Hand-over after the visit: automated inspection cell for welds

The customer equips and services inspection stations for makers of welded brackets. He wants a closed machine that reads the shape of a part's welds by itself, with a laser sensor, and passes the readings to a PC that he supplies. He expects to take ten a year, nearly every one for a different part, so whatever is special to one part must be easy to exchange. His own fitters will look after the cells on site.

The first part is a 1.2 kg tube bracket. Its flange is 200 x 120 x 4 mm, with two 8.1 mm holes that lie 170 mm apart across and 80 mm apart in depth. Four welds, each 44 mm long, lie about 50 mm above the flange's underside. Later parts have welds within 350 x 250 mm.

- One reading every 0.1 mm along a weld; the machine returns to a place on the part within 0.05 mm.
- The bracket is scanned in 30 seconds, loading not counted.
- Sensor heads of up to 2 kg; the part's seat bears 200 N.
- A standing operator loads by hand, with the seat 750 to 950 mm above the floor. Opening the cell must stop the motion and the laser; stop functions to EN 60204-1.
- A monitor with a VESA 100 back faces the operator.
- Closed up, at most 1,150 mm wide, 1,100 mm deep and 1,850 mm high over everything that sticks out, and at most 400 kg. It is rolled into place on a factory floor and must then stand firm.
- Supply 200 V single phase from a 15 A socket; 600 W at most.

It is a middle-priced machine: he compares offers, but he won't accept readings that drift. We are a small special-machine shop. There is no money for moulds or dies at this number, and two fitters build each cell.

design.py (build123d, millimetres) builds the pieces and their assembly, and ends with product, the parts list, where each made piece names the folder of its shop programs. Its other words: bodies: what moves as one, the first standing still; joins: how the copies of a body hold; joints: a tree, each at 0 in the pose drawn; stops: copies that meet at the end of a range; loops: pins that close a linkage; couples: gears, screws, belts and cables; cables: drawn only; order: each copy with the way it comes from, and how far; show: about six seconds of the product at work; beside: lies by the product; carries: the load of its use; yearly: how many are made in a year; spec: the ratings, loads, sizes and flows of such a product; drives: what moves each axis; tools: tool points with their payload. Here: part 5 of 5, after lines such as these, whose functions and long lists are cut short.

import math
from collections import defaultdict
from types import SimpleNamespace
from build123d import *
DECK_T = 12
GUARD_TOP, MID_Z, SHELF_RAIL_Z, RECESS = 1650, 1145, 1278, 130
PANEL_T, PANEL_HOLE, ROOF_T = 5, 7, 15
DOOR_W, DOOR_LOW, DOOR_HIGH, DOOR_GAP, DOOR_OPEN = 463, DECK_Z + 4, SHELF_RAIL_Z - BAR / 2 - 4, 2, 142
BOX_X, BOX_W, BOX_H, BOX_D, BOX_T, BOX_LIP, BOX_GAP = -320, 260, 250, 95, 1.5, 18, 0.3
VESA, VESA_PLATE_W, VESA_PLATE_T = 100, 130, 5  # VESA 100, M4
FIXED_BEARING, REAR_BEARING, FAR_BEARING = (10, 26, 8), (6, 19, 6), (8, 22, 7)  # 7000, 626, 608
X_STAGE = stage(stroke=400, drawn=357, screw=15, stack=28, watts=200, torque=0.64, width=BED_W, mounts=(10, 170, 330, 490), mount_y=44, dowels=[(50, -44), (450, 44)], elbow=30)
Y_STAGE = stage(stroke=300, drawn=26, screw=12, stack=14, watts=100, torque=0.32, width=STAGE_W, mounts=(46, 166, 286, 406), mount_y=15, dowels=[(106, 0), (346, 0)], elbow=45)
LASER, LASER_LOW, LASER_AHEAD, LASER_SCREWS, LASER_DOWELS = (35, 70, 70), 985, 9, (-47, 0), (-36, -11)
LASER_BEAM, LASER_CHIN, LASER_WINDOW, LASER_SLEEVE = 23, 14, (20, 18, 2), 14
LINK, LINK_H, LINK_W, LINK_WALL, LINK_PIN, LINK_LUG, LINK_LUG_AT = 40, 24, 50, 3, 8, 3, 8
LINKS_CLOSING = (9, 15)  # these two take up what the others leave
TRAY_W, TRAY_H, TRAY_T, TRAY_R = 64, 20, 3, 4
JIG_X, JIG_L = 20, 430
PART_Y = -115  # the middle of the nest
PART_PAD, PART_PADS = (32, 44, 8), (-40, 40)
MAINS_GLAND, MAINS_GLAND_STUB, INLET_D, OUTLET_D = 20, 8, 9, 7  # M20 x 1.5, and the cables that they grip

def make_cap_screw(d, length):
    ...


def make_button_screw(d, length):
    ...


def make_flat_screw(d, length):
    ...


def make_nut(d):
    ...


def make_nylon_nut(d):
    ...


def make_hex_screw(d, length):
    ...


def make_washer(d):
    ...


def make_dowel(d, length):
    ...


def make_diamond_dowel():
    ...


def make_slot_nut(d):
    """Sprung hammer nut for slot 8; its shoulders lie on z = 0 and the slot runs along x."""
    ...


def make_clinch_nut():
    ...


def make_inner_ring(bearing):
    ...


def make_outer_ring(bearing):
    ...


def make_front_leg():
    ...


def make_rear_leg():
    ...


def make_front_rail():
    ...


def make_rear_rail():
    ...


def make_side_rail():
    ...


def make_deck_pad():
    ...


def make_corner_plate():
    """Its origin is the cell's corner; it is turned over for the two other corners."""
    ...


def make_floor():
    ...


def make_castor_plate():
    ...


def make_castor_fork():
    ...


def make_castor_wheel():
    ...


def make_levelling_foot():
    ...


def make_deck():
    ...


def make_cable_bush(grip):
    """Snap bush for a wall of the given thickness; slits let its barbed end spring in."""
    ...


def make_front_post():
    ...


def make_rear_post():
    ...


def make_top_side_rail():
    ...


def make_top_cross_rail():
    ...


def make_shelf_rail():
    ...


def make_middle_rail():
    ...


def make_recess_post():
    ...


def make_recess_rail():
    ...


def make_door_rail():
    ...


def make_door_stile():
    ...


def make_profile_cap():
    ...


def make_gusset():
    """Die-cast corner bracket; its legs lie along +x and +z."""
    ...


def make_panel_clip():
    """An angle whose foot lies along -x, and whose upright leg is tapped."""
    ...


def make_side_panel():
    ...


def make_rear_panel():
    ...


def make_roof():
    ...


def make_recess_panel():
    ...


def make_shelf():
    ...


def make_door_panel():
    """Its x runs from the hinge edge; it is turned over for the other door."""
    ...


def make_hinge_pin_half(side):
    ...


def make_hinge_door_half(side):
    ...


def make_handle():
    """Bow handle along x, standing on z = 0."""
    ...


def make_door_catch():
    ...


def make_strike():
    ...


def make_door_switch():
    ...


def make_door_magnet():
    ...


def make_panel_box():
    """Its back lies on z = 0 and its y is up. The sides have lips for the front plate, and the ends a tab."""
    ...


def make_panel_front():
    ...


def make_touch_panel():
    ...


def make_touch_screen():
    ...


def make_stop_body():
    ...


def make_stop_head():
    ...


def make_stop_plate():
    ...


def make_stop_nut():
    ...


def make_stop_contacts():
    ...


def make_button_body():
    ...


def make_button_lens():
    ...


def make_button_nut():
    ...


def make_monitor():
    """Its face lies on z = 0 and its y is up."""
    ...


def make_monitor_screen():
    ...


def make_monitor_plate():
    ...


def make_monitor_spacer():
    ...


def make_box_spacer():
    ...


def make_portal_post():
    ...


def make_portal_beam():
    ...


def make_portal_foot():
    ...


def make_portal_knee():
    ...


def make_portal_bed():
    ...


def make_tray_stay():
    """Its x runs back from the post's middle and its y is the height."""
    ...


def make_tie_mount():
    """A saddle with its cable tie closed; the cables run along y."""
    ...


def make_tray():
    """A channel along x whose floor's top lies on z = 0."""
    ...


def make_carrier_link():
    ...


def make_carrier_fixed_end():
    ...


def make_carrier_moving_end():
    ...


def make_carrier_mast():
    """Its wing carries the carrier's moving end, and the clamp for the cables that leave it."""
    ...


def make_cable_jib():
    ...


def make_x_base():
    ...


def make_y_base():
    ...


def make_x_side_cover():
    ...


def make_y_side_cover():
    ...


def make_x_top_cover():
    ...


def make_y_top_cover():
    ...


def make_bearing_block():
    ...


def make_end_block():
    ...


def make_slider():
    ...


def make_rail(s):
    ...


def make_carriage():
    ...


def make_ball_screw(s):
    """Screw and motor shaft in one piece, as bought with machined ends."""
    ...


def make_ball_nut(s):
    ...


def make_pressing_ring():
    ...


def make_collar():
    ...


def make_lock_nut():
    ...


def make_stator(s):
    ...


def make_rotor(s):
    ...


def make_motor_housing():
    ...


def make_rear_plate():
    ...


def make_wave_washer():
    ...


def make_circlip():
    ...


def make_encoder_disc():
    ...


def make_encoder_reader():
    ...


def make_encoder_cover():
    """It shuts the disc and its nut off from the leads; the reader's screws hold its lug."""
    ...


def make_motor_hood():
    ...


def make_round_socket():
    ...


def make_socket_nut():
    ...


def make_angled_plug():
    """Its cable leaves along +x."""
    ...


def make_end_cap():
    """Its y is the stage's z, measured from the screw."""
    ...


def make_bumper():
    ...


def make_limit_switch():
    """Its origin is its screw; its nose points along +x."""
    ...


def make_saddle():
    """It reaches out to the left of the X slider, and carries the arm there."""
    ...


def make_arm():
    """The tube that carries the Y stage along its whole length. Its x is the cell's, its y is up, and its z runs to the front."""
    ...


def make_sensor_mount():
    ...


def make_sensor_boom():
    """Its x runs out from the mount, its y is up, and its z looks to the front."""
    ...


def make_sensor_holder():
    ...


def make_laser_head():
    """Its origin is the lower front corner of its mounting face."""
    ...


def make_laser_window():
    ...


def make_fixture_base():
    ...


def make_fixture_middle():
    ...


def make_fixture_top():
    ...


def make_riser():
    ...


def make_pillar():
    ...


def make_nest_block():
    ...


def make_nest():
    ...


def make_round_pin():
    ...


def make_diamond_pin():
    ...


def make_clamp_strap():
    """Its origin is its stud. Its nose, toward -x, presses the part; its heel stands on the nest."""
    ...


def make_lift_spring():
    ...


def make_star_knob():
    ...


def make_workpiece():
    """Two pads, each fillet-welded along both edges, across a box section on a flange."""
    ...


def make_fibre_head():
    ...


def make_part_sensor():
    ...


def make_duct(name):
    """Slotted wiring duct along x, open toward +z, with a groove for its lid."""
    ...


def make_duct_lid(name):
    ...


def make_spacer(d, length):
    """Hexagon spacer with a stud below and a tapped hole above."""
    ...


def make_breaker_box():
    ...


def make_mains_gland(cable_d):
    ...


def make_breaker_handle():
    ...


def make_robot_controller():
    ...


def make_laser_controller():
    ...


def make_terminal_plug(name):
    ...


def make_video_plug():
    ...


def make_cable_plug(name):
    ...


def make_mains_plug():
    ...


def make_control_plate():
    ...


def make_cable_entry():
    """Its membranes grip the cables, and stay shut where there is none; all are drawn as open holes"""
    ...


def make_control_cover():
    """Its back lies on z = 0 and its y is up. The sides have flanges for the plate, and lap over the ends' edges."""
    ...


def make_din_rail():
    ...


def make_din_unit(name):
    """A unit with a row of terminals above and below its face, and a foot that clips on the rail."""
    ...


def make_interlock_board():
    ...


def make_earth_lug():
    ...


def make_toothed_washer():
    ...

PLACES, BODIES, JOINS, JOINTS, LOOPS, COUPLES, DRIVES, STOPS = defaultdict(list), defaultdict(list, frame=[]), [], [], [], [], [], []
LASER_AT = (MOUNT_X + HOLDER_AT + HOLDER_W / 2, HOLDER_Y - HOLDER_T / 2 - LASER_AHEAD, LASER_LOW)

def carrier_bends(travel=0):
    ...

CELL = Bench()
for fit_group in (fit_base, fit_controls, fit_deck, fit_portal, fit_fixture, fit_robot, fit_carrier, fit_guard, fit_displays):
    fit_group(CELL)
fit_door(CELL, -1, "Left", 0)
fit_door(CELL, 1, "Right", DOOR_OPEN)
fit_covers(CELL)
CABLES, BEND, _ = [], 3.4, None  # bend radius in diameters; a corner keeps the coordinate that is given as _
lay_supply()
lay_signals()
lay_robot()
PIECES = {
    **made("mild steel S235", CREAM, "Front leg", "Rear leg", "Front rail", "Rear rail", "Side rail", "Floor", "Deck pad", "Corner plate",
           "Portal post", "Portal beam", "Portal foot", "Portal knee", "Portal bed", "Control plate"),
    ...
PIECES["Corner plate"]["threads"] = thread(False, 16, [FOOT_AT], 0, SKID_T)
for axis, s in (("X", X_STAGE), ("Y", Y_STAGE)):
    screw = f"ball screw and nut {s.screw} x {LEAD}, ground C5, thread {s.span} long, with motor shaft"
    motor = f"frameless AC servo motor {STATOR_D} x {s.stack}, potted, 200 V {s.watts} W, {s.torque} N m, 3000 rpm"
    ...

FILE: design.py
def sweep_to(start, end, seconds):
    count, steps = max(round(abs(end[0] - start[0]) / LINK), 1), []
    for k in range(1, count + 1):
        x, y = (a + (b - a) * k / count for a, b in zip(start, end))
        links = {f"link {n}": round(now - drawn, 2) for n, (now, drawn) in enumerate(zip(carrier_bends(x), carrier_bends()), 1) if n not in LINKS_CLOSING}
        steps.append({"move": {"x": x, "y": round(y, 2), **links}, "seconds": round(seconds / count, 2), "steady": True})
    return steps


SPOT = (LASER_AT[0] + LASER[0] / 2, LASER_AT[1] + LASER_BEAM, LASER_LOW)  # where the laser line leaves its window
WELDS = [JIG_X + x + i * (PART_PAD[0] + PART_PAD[2]) / 2 - SPOT[0] for x in PART_PADS for i in (-1, 1)]
WELD_ENDS = [PART_Y + j * (PART_PAD[1] / 2 + 5) - SPOT[1] for j in (1, -1)]
SCAN = [(0, 0), *((x, y) for k, x in enumerate(WELDS) for y in WELD_ENDS[::(-1) ** k]), (0, 0)]  # the line lies across each weld, and runs along it
SHOW = [{"move": {"right door": -DOOR_OPEN}, "seconds": 1},
        *(step for start, end, seconds in zip(SCAN, SCAN[1:], (0.6, *(0.45, 0.2) * (len(WELDS) - 1), 0.45, 0.8)) for step in sweep_to(start, end, seconds)),
        {"move": {"right door": 0}, "seconds": 1}]


def copies(name, piece):
    return [place * piece for place in PLACES[name]]


if __name__ == "__main__":
    assembly = Compound(children=[
        *copies("Front leg", make_front_leg()),  # Front leg
        *copies("Front rail", make_front_rail()),  # Front rail
        *copies("Side rail", make_side_rail()),  # Side rail
        *copies("Rear leg", make_rear_leg()),  # Rear leg
        *copies("Rear rail", make_rear_rail()),  # Rear rail
        *copies("Floor", make_floor()),  # Floor
        *copies("Deck pad", make_deck_pad()),  # Deck pad
        *copies("Corner plate", make_corner_plate()),  # Corner plate
        *copies("Castor plate", make_castor_plate()),  # Castor plate
        *copies("Castor fork", make_castor_fork()),  # Castor fork
        *copies("Castor wheel", make_castor_wheel()),  # Castor wheel
        *copies("Levelling foot", make_levelling_foot()),  # Levelling foot
        *copies("Breaker box", make_breaker_box()),  # Breaker box
        *copies("Breaker handle", make_breaker_handle()),  # Breaker handle
        *copies("Inlet gland", make_mains_gland(INLET_D)),  # Inlet gland
        *copies("Outlet gland", make_mains_gland(OUTLET_D)),  # Outlet gland
        *copies("Robot controller", make_robot_controller()),  # Robot controller
        *copies("Control supply plug", make_terminal_plug("Control supply")),  # Control supply plug
        *copies("PLC signal plug", make_terminal_plug("PLC signal")),  # PLC signal plug
        *copies("Stop circuit plug", make_terminal_plug("Stop circuit")),  # Stop circuit plug
        *copies("Axis pulse plug", make_terminal_plug("Axis pulse")),  # Axis pulse plug
        *copies("Motor power plug", make_terminal_plug("Motor power")),  # Motor power plug
        *copies("Y motor plug", make_cable_plug("Y motor")),  # Y motor plug
        *copies("Y encoder plug", make_cable_plug("Y encoder")),  # Y encoder plug
        *copies("X motor plug", make_cable_plug("X motor")),  # X motor plug
        *copies("X encoder plug", make_cable_plug("X encoder")),  # X encoder plug
        *copies("Laser controller", make_laser_controller()),  # Laser controller
        *copies("Leg duct", make_duct("Leg duct")),  # Leg duct
        *copies("Leg duct lid", make_duct_lid("Leg duct")),  # Leg duct lid
        *copies("Rear leg duct", make_duct("Rear leg duct")),  # Rear leg duct
        *copies("Rear leg duct lid", make_duct_lid("Rear leg duct")),  # Rear leg duct lid
        *copies("Floor duct", make_duct("Floor duct")),  # Floor duct
        *copies("Floor duct lid", make_duct_lid("Floor duct")),  # Floor duct lid
        *copies("Toothed washer", make_toothed_washer()),  # Toothed washer
        *copies("Earth lug", make_earth_lug()),  # Earth lug
        *copies("Tie mount", make_tie_mount()),  # Tie mount
        *copies("Control plate", make_control_plate()),  # Control plate
        *copies("Panel duct", make_duct("Panel duct")),  # Panel duct
        *copies("Panel duct lid", make_duct_lid("Panel duct")),  # Panel duct lid
        *copies("Cable entry", make_cable_entry()),  # Cable entry
        *copies("DIN rail", make_din_rail()),  # DIN rail
        *copies("Noise filter", make_din_unit("Noise filter")),  # Noise filter
        *copies("Terminal row", make_din_unit("Terminal row")),  # Terminal row
        *copies("Power supply", make_din_unit("Power supply")),  # Power supply
        *copies("Contactor", make_din_unit("Contactor")),  # Contactor
        *copies("Safety relay", make_din_unit("Safety relay")),  # Safety relay
        *copies("PLC", make_din_unit("PLC")),  # PLC
        *copies("Spacer M3x10", make_spacer(3, 10)),  # Spacer M3x10
        *copies("Interlock board", make_interlock_board()),  # Interlock board
        *copies("Control cover", make_control_cover()),  # Control cover
        *copies("Video plug", make_video_plug()),  # Video plug
        *copies("Mains plug", make_mains_plug()),  # Mains plug
        *copies("Deck", make_deck()),  # Deck
        *copies("Cable bush 12", make_cable_bush(DECK_T)),  # Cable bush 12
        *copies("Panel clip", make_panel_clip()),  # Panel clip
        *copies("Spacer M4x22", make_spacer(4, 22)),  # Spacer M4x22
        *copies("Deck duct", make_duct("Deck duct")),  # Deck duct
        *copies("Deck duct lid", make_duct_lid("Deck duct")),  # Deck duct lid
        *copies("Deck cross duct", make_duct("Deck cross duct")),  # Deck cross duct
        *copies("Deck cross duct lid", make_duct_lid("Deck cross duct")),  # Deck cross duct lid
        *copies("Portal beam", make_portal_beam()),  # Portal beam
        *copies("Portal post", make_portal_post()),  # Portal post
        *copies("Portal foot", make_portal_foot()),  # Portal foot
        *copies("Portal knee", make_portal_knee()),  # Portal knee
        *copies("Portal bed", make_portal_bed()),  # Portal bed
        *copies("Tray stay", make_tray_stay()),  # Tray stay
        *copies("Fixture base", make_fixture_base()),  # Fixture base
        *copies("Riser", make_riser()),  # Riser
        *copies("Fixture middle", make_fixture_middle()),  # Fixture middle
        *copies("Pillar", make_pillar()),  # Pillar
        *copies("Fixture top", make_fixture_top()),  # Fixture top
        *copies("Nest block", make_nest_block()),  # Nest block
        *copies("Nest", make_nest()),  # Nest
        *copies("Round pin", make_round_pin()),  # Round pin
        *copies("Diamond pin", make_diamond_pin()),  # Diamond pin
        *copies("Fibre head", make_fibre_head()),  # Fibre head
        *copies("Part sensor", make_part_sensor()),  # Part sensor
        *copies("Workpiece", make_workpiece()),  # Workpiece
        *copies("Lift spring", make_lift_spring()),  # Lift spring
        *copies("Clamp strap", make_clamp_strap()),  # Clamp strap
        *copies("Star knob", make_star_knob()),  # Star knob
        *copies("X base", make_x_base()),  # X base
        *copies("X rail", make_rail(X_STAGE)),  # X rail
        *copies("Limit switch", make_limit_switch()),  # Limit switch
        *copies("Bearing block", make_bearing_block()),  # Bearing block
        *copies("Fixed bearing inner ring", make_inner_ring(FIXED_BEARING)),  # Fixed bearing inner ring
        *copies("Fixed bearing outer ring", make_outer_ring(FIXED_BEARING)),  # Fixed bearing outer ring
        *copies("Pressing ring", make_pressing_ring()),  # Pressing ring
        *copies("Bumper", make_bumper()),  # Bumper
        *copies("Carriage", make_carriage()),  # Carriage
        *copies("Slider", make_slider()),  # Slider
        *copies("X ball screw", make_ball_screw(X_STAGE)),  # X ball screw
        *copies("X ball nut", make_ball_nut(X_STAGE)),  # X ball nut
        *copies("End block", make_end_block()),  # End block
        *copies("Far bearing inner ring", make_inner_ring(FAR_BEARING)),  # Far bearing inner ring
        *copies("Far bearing outer ring", make_outer_ring(FAR_BEARING)),  # Far bearing outer ring
        *copies("Circlip", make_circlip()),  # Circlip
        *copies("Collar", make_collar()),  # Collar
        *copies("Lock nut", make_lock_nut()),  # Lock nut
        *copies("X rotor", make_rotor(X_STAGE)),  # X rotor
        *copies("Rear bearing inner ring", make_inner_ring(REAR_BEARING)),  # Rear bearing inner ring
        *copies("Rear bearing outer ring", make_outer_ring(REAR_BEARING)),  # Rear bearing outer ring
        *copies("Motor housing", make_motor_housing()),  # Motor housing
        *copies("X stator", make_stator(X_STAGE)),  # X stator
        *copies("Wave washer", make_wave_washer()),  # Wave washer
        *copies("Rear plate", make_rear_plate()),  # Rear plate
        *copies("Encoder disc", make_encoder_disc()),  # Encoder disc
        *copies("Encoder reader", make_encoder_reader()),  # Encoder reader
        *copies("Encoder cover", make_encoder_cover()),  # Encoder cover
        *copies("Motor hood", make_motor_hood()),  # Motor hood
        *copies("Motor socket", make_round_socket()),  # Motor socket
        *copies("Encoder socket", make_round_socket()),  # Encoder socket
        *copies("Socket nut", make_socket_nut()),  # Socket nut
        *copies("X top cover", make_x_top_cover()),  # X top cover
        *copies("X side cover", make_x_side_cover()),  # X side cover
        *copies("End cap", make_end_cap()),  # End cap
        *copies("Saddle", make_saddle()),  # Saddle
        *copies("Arm", make_arm()),  # Arm
        *copies("Y base", make_y_base()),  # Y base
        *copies("Y rail", make_rail(Y_STAGE)),  # Y rail
        *copies("Y ball screw", make_ball_screw(Y_STAGE)),  # Y ball screw
        *copies("Y ball nut", make_ball_nut(Y_STAGE)),  # Y ball nut
        *copies("Y rotor", make_rotor(Y_STAGE)),  # Y rotor
        *copies("Y stator", make_stator(Y_STAGE)),  # Y stator
        *copies("Y top cover", make_y_top_cover()),  # Y top cover
        *copies("Y side cover", make_y_side_cover()),  # Y side cover
        *copies("Motor angled plug", make_angled_plug()),  # Motor angled plug
        *copies("Encoder angled plug", make_angled_plug()),  # Encoder angled plug
        *copies("Cable jib", make_cable_jib()),  # Cable jib
        *copies("Sensor mount", make_sensor_mount()),  # Sensor mount
        *copies("Sensor boom", make_sensor_boom()),  # Sensor boom
        *copies("Sensor holder", make_sensor_holder()),  # Sensor holder
        *copies("Laser head", make_laser_head()),  # Laser head
        *copies("Laser window", make_laser_window()),  # Laser window
        *copies("Tray", make_tray()),  # Tray
        *copies("Cable bush 3", make_cable_bush(TRAY_T)),  # Cable bush 3
        *copies("Carrier mast", make_carrier_mast()),  # Carrier mast
        *copies("Carrier fixed end", make_carrier_fixed_end()),  # Carrier fixed end
        *copies("Carrier link", make_carrier_link()),  # Carrier link
        *copies("Carrier moving end", make_carrier_moving_end()),  # Carrier moving end
        *copies("Front post", make_front_post()),  # Front post
        *copies("Gusset", make_gusset()),  # Gusset
        *copies("Rear post", make_rear_post()),  # Rear post
        *copies("Middle rail", make_middle_rail()),  # Middle rail
        *copies("Top side rail", make_top_side_rail()),  # Top side rail
        *copies("Profile cap", make_profile_cap()),  # Profile cap
        *copies("Top cross rail", make_top_cross_rail()),  # Top cross rail
        *copies("Shelf rail", make_shelf_rail()),  # Shelf rail
        *copies("Recess rail", make_recess_rail()),  # Recess rail
        *copies("Recess post", make_recess_post()),  # Recess post
        *copies("Door switch", make_door_switch()),  # Door switch
        *copies("Door catch", make_door_catch()),  # Door catch
        *copies("Shelf", make_shelf()),  # Shelf
        *copies("Recess panel", make_recess_panel()),  # Recess panel
        *copies("Panel box", make_panel_box()),  # Panel box
        *copies("Clinch nut M3", make_clinch_nut()),  # Clinch nut M3
        *copies("Box spacer", make_box_spacer()),  # Box spacer
        *copies("Monitor plate", make_monitor_plate()),  # Monitor plate
        *copies("Cable bush 1.5", make_cable_bush(BOX_T)),  # Cable bush 1.5
        *copies("Panel front", make_panel_front()),  # Panel front
        *copies("Touch panel", make_touch_panel()),  # Touch panel
        *copies("Touch screen", make_touch_screen()),  # Touch screen
        *copies("Stop plate", make_stop_plate()),  # Stop plate
        *copies("Stop button", make_stop_body()),  # Stop button
        *copies("Stop mushroom", make_stop_head()),  # Stop mushroom
        *copies("Stop nut", make_stop_nut()),  # Stop nut
        *copies("Stop contacts", make_stop_contacts()),  # Stop contacts
        *copies("Push button", make_button_body()),  # Push button
        *copies("Mode lens", make_button_lens()),  # Mode lens
        *copies("Start lens", make_button_lens()),  # Start lens
        *copies("Stop lens", make_button_lens()),  # Stop lens
        *copies("Reset lens", make_button_lens()),  # Reset lens
        *copies("Button nut", make_button_nut()),  # Button nut
        *copies("Cable bush 5", make_cable_bush(VESA_PLATE_T)),  # Cable bush 5
        *copies("Monitor spacer", make_monitor_spacer()),  # Monitor spacer
        *copies("Monitor", make_monitor()),  # Monitor
        *copies("Monitor screen", make_monitor_screen()),  # Monitor screen
        *copies("Door rail", make_door_rail()),  # Door rail
        *copies("Door stile", make_door_stile()),  # Door stile

        *copies("Door panel", make_door_panel()),  # Door panel
        *copies("Handle", make_handle()),  # Handle
        *copies("Left hinge door half", make_hinge_door_half(-1)),  # Left hinge door half
        *copies("Strike", make_strike()),  # Strike
        *copies("Door magnet", make_door_magnet()),  # Door magnet
        *copies("Left hinge pin half", make_hinge_pin_half(-1)),  # Left hinge pin half
        *copies("Right hinge door half", make_hinge_door_half(1)),  # Right hinge door half
        *copies("Right hinge pin half", make_hinge_pin_half(1)),  # Right hinge pin half
        *copies("Side panel", make_side_panel()),  # Side panel
        *copies("Rear panel", make_rear_panel()),  # Rear panel
        *copies("Roof", make_roof()),  # Roof
        *copies("Button screw M3x6", make_button_screw(3, 6)),  # Button screw M3x6
        *copies("Button screw M3x8", make_button_screw(3, 8)),  # Button screw M3x8
        *copies("Button screw M3x16", make_button_screw(3, 16)),  # Button screw M3x16
        *copies("Button screw M4x5", make_button_screw(4, 5)),  # Button screw M4x5
        *copies("Button screw M4x6", make_button_screw(4, 6)),  # Button screw M4x6
        *copies("Button screw M4x8", make_button_screw(4, 8)),  # Button screw M4x8
        *copies("Button screw M4x10", make_button_screw(4, 10)),  # Button screw M4x10
        *copies("Button screw M4x12", make_button_screw(4, 12)),  # Button screw M4x12
        *copies("Button screw M4x14", make_button_screw(4, 14)),  # Button screw M4x14
        *copies("Button screw M5x10", make_button_screw(5, 10)),  # Button screw M5x10
        *copies("Button screw M5x12", make_button_screw(5, 12)),  # Button screw M5x12
        *copies("Button screw M5x22", make_button_screw(5, 22)),  # Button screw M5x22
        *copies("Button screw M6x10", make_button_screw(6, 10)),  # Button screw M6x10
        *copies("Cap screw M3x8", make_cap_screw(3, 8)),  # Cap screw M3x8
        *copies("Cap screw M3x10", make_cap_screw(3, 10)),  # Cap screw M3x10
        *copies("Cap screw M4x8", make_cap_screw(4, 8)),  # Cap screw M4x8
        *copies("Cap screw M4x14", make_cap_screw(4, 14)),  # Cap screw M4x14
        *copies("Cap screw M4x16", make_cap_screw(4, 16)),  # Cap screw M4x16
        *copies("Cap screw M4x20", make_cap_screw(4, 20)),  # Cap screw M4x20
        *copies("Cap screw M4x22", make_cap_screw(4, 22)),  # Cap screw M4x22
        *copies("Cap screw M4x30", make_cap_screw(4, 30)),  # Cap screw M4x30
        *copies("Cap screw M4x35", make_cap_screw(4, 35)),  # Cap screw M4x35
        *copies("Cap screw M4x75", make_cap_screw(4, 75)),  # Cap screw M4x75
        *copies("Cap screw M5x16", make_cap_screw(5, 16)),  # Cap screw M5x16
        *copies("Cap screw M5x20", make_cap_screw(5, 20)),  # Cap screw M5x20
        *copies("Cap screw M5x25", make_cap_screw(5, 25)),  # Cap screw M5x25
        *copies("Cap screw M6x12", make_cap_screw(6, 12)),  # Cap screw M6x12
        *copies("Cap screw M6x14", make_cap_screw(6, 14)),  # Cap screw M6x14
        *copies("Cap screw M6x20", make_cap_screw(6, 20)),  # Cap screw M6x20
        *copies("Cap screw M8x12", make_cap_screw(8, 12)),  # Cap screw M8x12
        *copies("Cap screw M8x25", make_cap_screw(8, 25)),  # Cap screw M8x25
        *copies("Cap screw M8x40", make_cap_screw(8, 40)),  # Cap screw M8x40
        *copies("Cap screw M8x70", make_cap_screw(8, 70)),  # Cap screw M8x70
        *copies("Cap screw M8x100", make_cap_screw(8, 100)),  # Cap screw M8x100
        *copies("Cap screw M10x25", make_cap_screw(10, 25)),  # Cap screw M10x25
        *copies("Diamond dowel", make_diamond_dowel()),  # Diamond dowel
        *copies("Dowel 4x16", make_dowel(4, 16)),  # Dowel 4x16
        *copies("Dowel 6x16", make_dowel(6, 16)),  # Dowel 6x16
        *copies("Dowel 6x32", make_dowel(6, 32)),  # Dowel 6x32
        *copies("Dowel 8x20", make_dowel(8, 20)),  # Dowel 8x20
        *copies("Flat screw M4x10", make_flat_screw(4, 10)),  # Flat screw M4x10
        *copies("Flat screw M4x12", make_flat_screw(4, 12)),  # Flat screw M4x12
        *copies("Flat screw M5x12", make_flat_screw(5, 12)),  # Flat screw M5x12
        *copies("Flat screw M10x25", make_flat_screw(10, 25)),  # Flat screw M10x25
        *copies("Hex screw M6x50", make_hex_screw(6, 50)),  # Hex screw M6x50
        *copies("Nut M4", make_nut(4)),  # Nut M4
        *copies("Nut M5", make_nut(5)),  # Nut M5
        *copies("Nut M16", make_nut(16)),  # Nut M16
        *copies("Nylon nut M4", make_nylon_nut(4)),  # Nylon nut M4
        *copies("Nylon nut M6", make_nylon_nut(6)),  # Nylon nut M6
        *copies("Slot nut M4", make_slot_nut(4)),  # Slot nut M4
        *copies("Slot nut M5", make_slot_nut(5)),  # Slot nut M5
        *copies("Slot nut M6", make_slot_nut(6)),  # Slot nut M6
        *copies("Washer M5", make_washer(5)),  # Washer M5
        *copies("Washer M6", make_washer(6)),  # Washer M6
    ])

product = {
    "name": "Weld-shape inspection cell",
    "yearly": 10,
    "pieces": PIECES,
    "bodies": dict(BODIES),
    "joins": JOINS,
    "joints": JOINTS,
    "stops": STOPS,
    "loops": LOOPS,
    "couples": COUPLES,
    "drives": DRIVES,
    "tools": [{"on": "Laser head-1", "at": SPOT, "payload_kg": 2}],
    # Supply rails
    #   200 V AC, 15 A: mains plug, earth-leakage breaker, noise filter and terminals, by cables of 3 x 1.5 mm2 (16 A). Both poles are live,
    #     so each of the two branches has a fuse in both. Earth wires go from the terminals to control plate, its cover, base and deck,
    #     from the deck to the guard, and in each motor cable to the motor's rear plate.
    #   200 V AC controls, 1.4 A behind two 3 A fuses, in 0.5 mm2 or more: power supply (0.7 A), monitor (0.2 A), the controller's own supply (0.5 A).
    #   200 V AC motor power, 6 A behind two 8 A fuses, in 0.75 mm2 (10 A): two contactors in series (9 A each), the motor power plug (12 A).
    #   24 V DC, 5 A: power supply to safety relay (0.15 A), contactor coils (0.3 A) and PLC (0.5 A), and from the PLC's terminals to
    #     touch panel (0.35 A), lamps (0.1 A), laser controller (0.9 A), part sensor and interlock board (0.1 A).
    #   5 V for the encoders and 24 V for the limit switches, 0.4 A: from the robot controller.
    # Motors, sensors and switches
    #   X motor (1.6 A, 4.8 A peak): controller axis 1, by a 6 mm cable of 4 x 0.75 mm2 (10 A) up the right post to an M12 plug (12 A).
    #   Y motor (0.9 A, 2.7 A peak): controller axis 2, by the same cable through the carrier, tied at both its ends. The axes lie level
    #     and have no brakes.
    #   Encoders and limit switches: the controller's encoder plugs, by 5 mm screened cables beside the motors'. The encoders count turns
    #     without power, so the axes need no homing. Of a socket's 12 poles, six are the encoder's (5 V, clock, data), and three are each
    #     limit switch's (24 V, and an input of its own), so the controller blocks only the way into the switch that is open.
    #   Laser head: laser controller, by a 5 mm cable through the carrier and a free loop. The robot controller's pulse plug gives the laser
    #     controller the encoder count of the scanning axis, and this takes one profile for each 0.1 mm. Part sensor: PLC, through the
    #     deck's ducts; its fibre goes to the head in the nest.
    #   Stop button and door switches: two channels each to the safety relay (stop category 1, EN 60204-1). Its instant contacts blank the
    #     laser and give the controller its quick stop, which halts an axis from full speed in 0.05 s, all delays counted. After 0.1 s it
    #     drops both contactors and safe-torque-off, until the reset button is pressed. Without power the dynamic brake shorts the motors.
    #   Buttons and touch panel: PLC, up the left front post.
    #   Interlock board: carries the handshake between the PLC and the PC through six signal relays.
    "cables": CABLES,
    "order": CELL.steps,
    "beside": ["Mains plug-1"],
    "show": SHOW,
    "carries": [{"on": ["Nest-1"], "newtons": 200}],
    "spec": {"grams": 350000,
             "size": [None, None, GUARD_TOP + ROOF_T], "volts": 200, "watts": 600, "mates": [["Monitor plate-2", "VESA 100"]]},
}
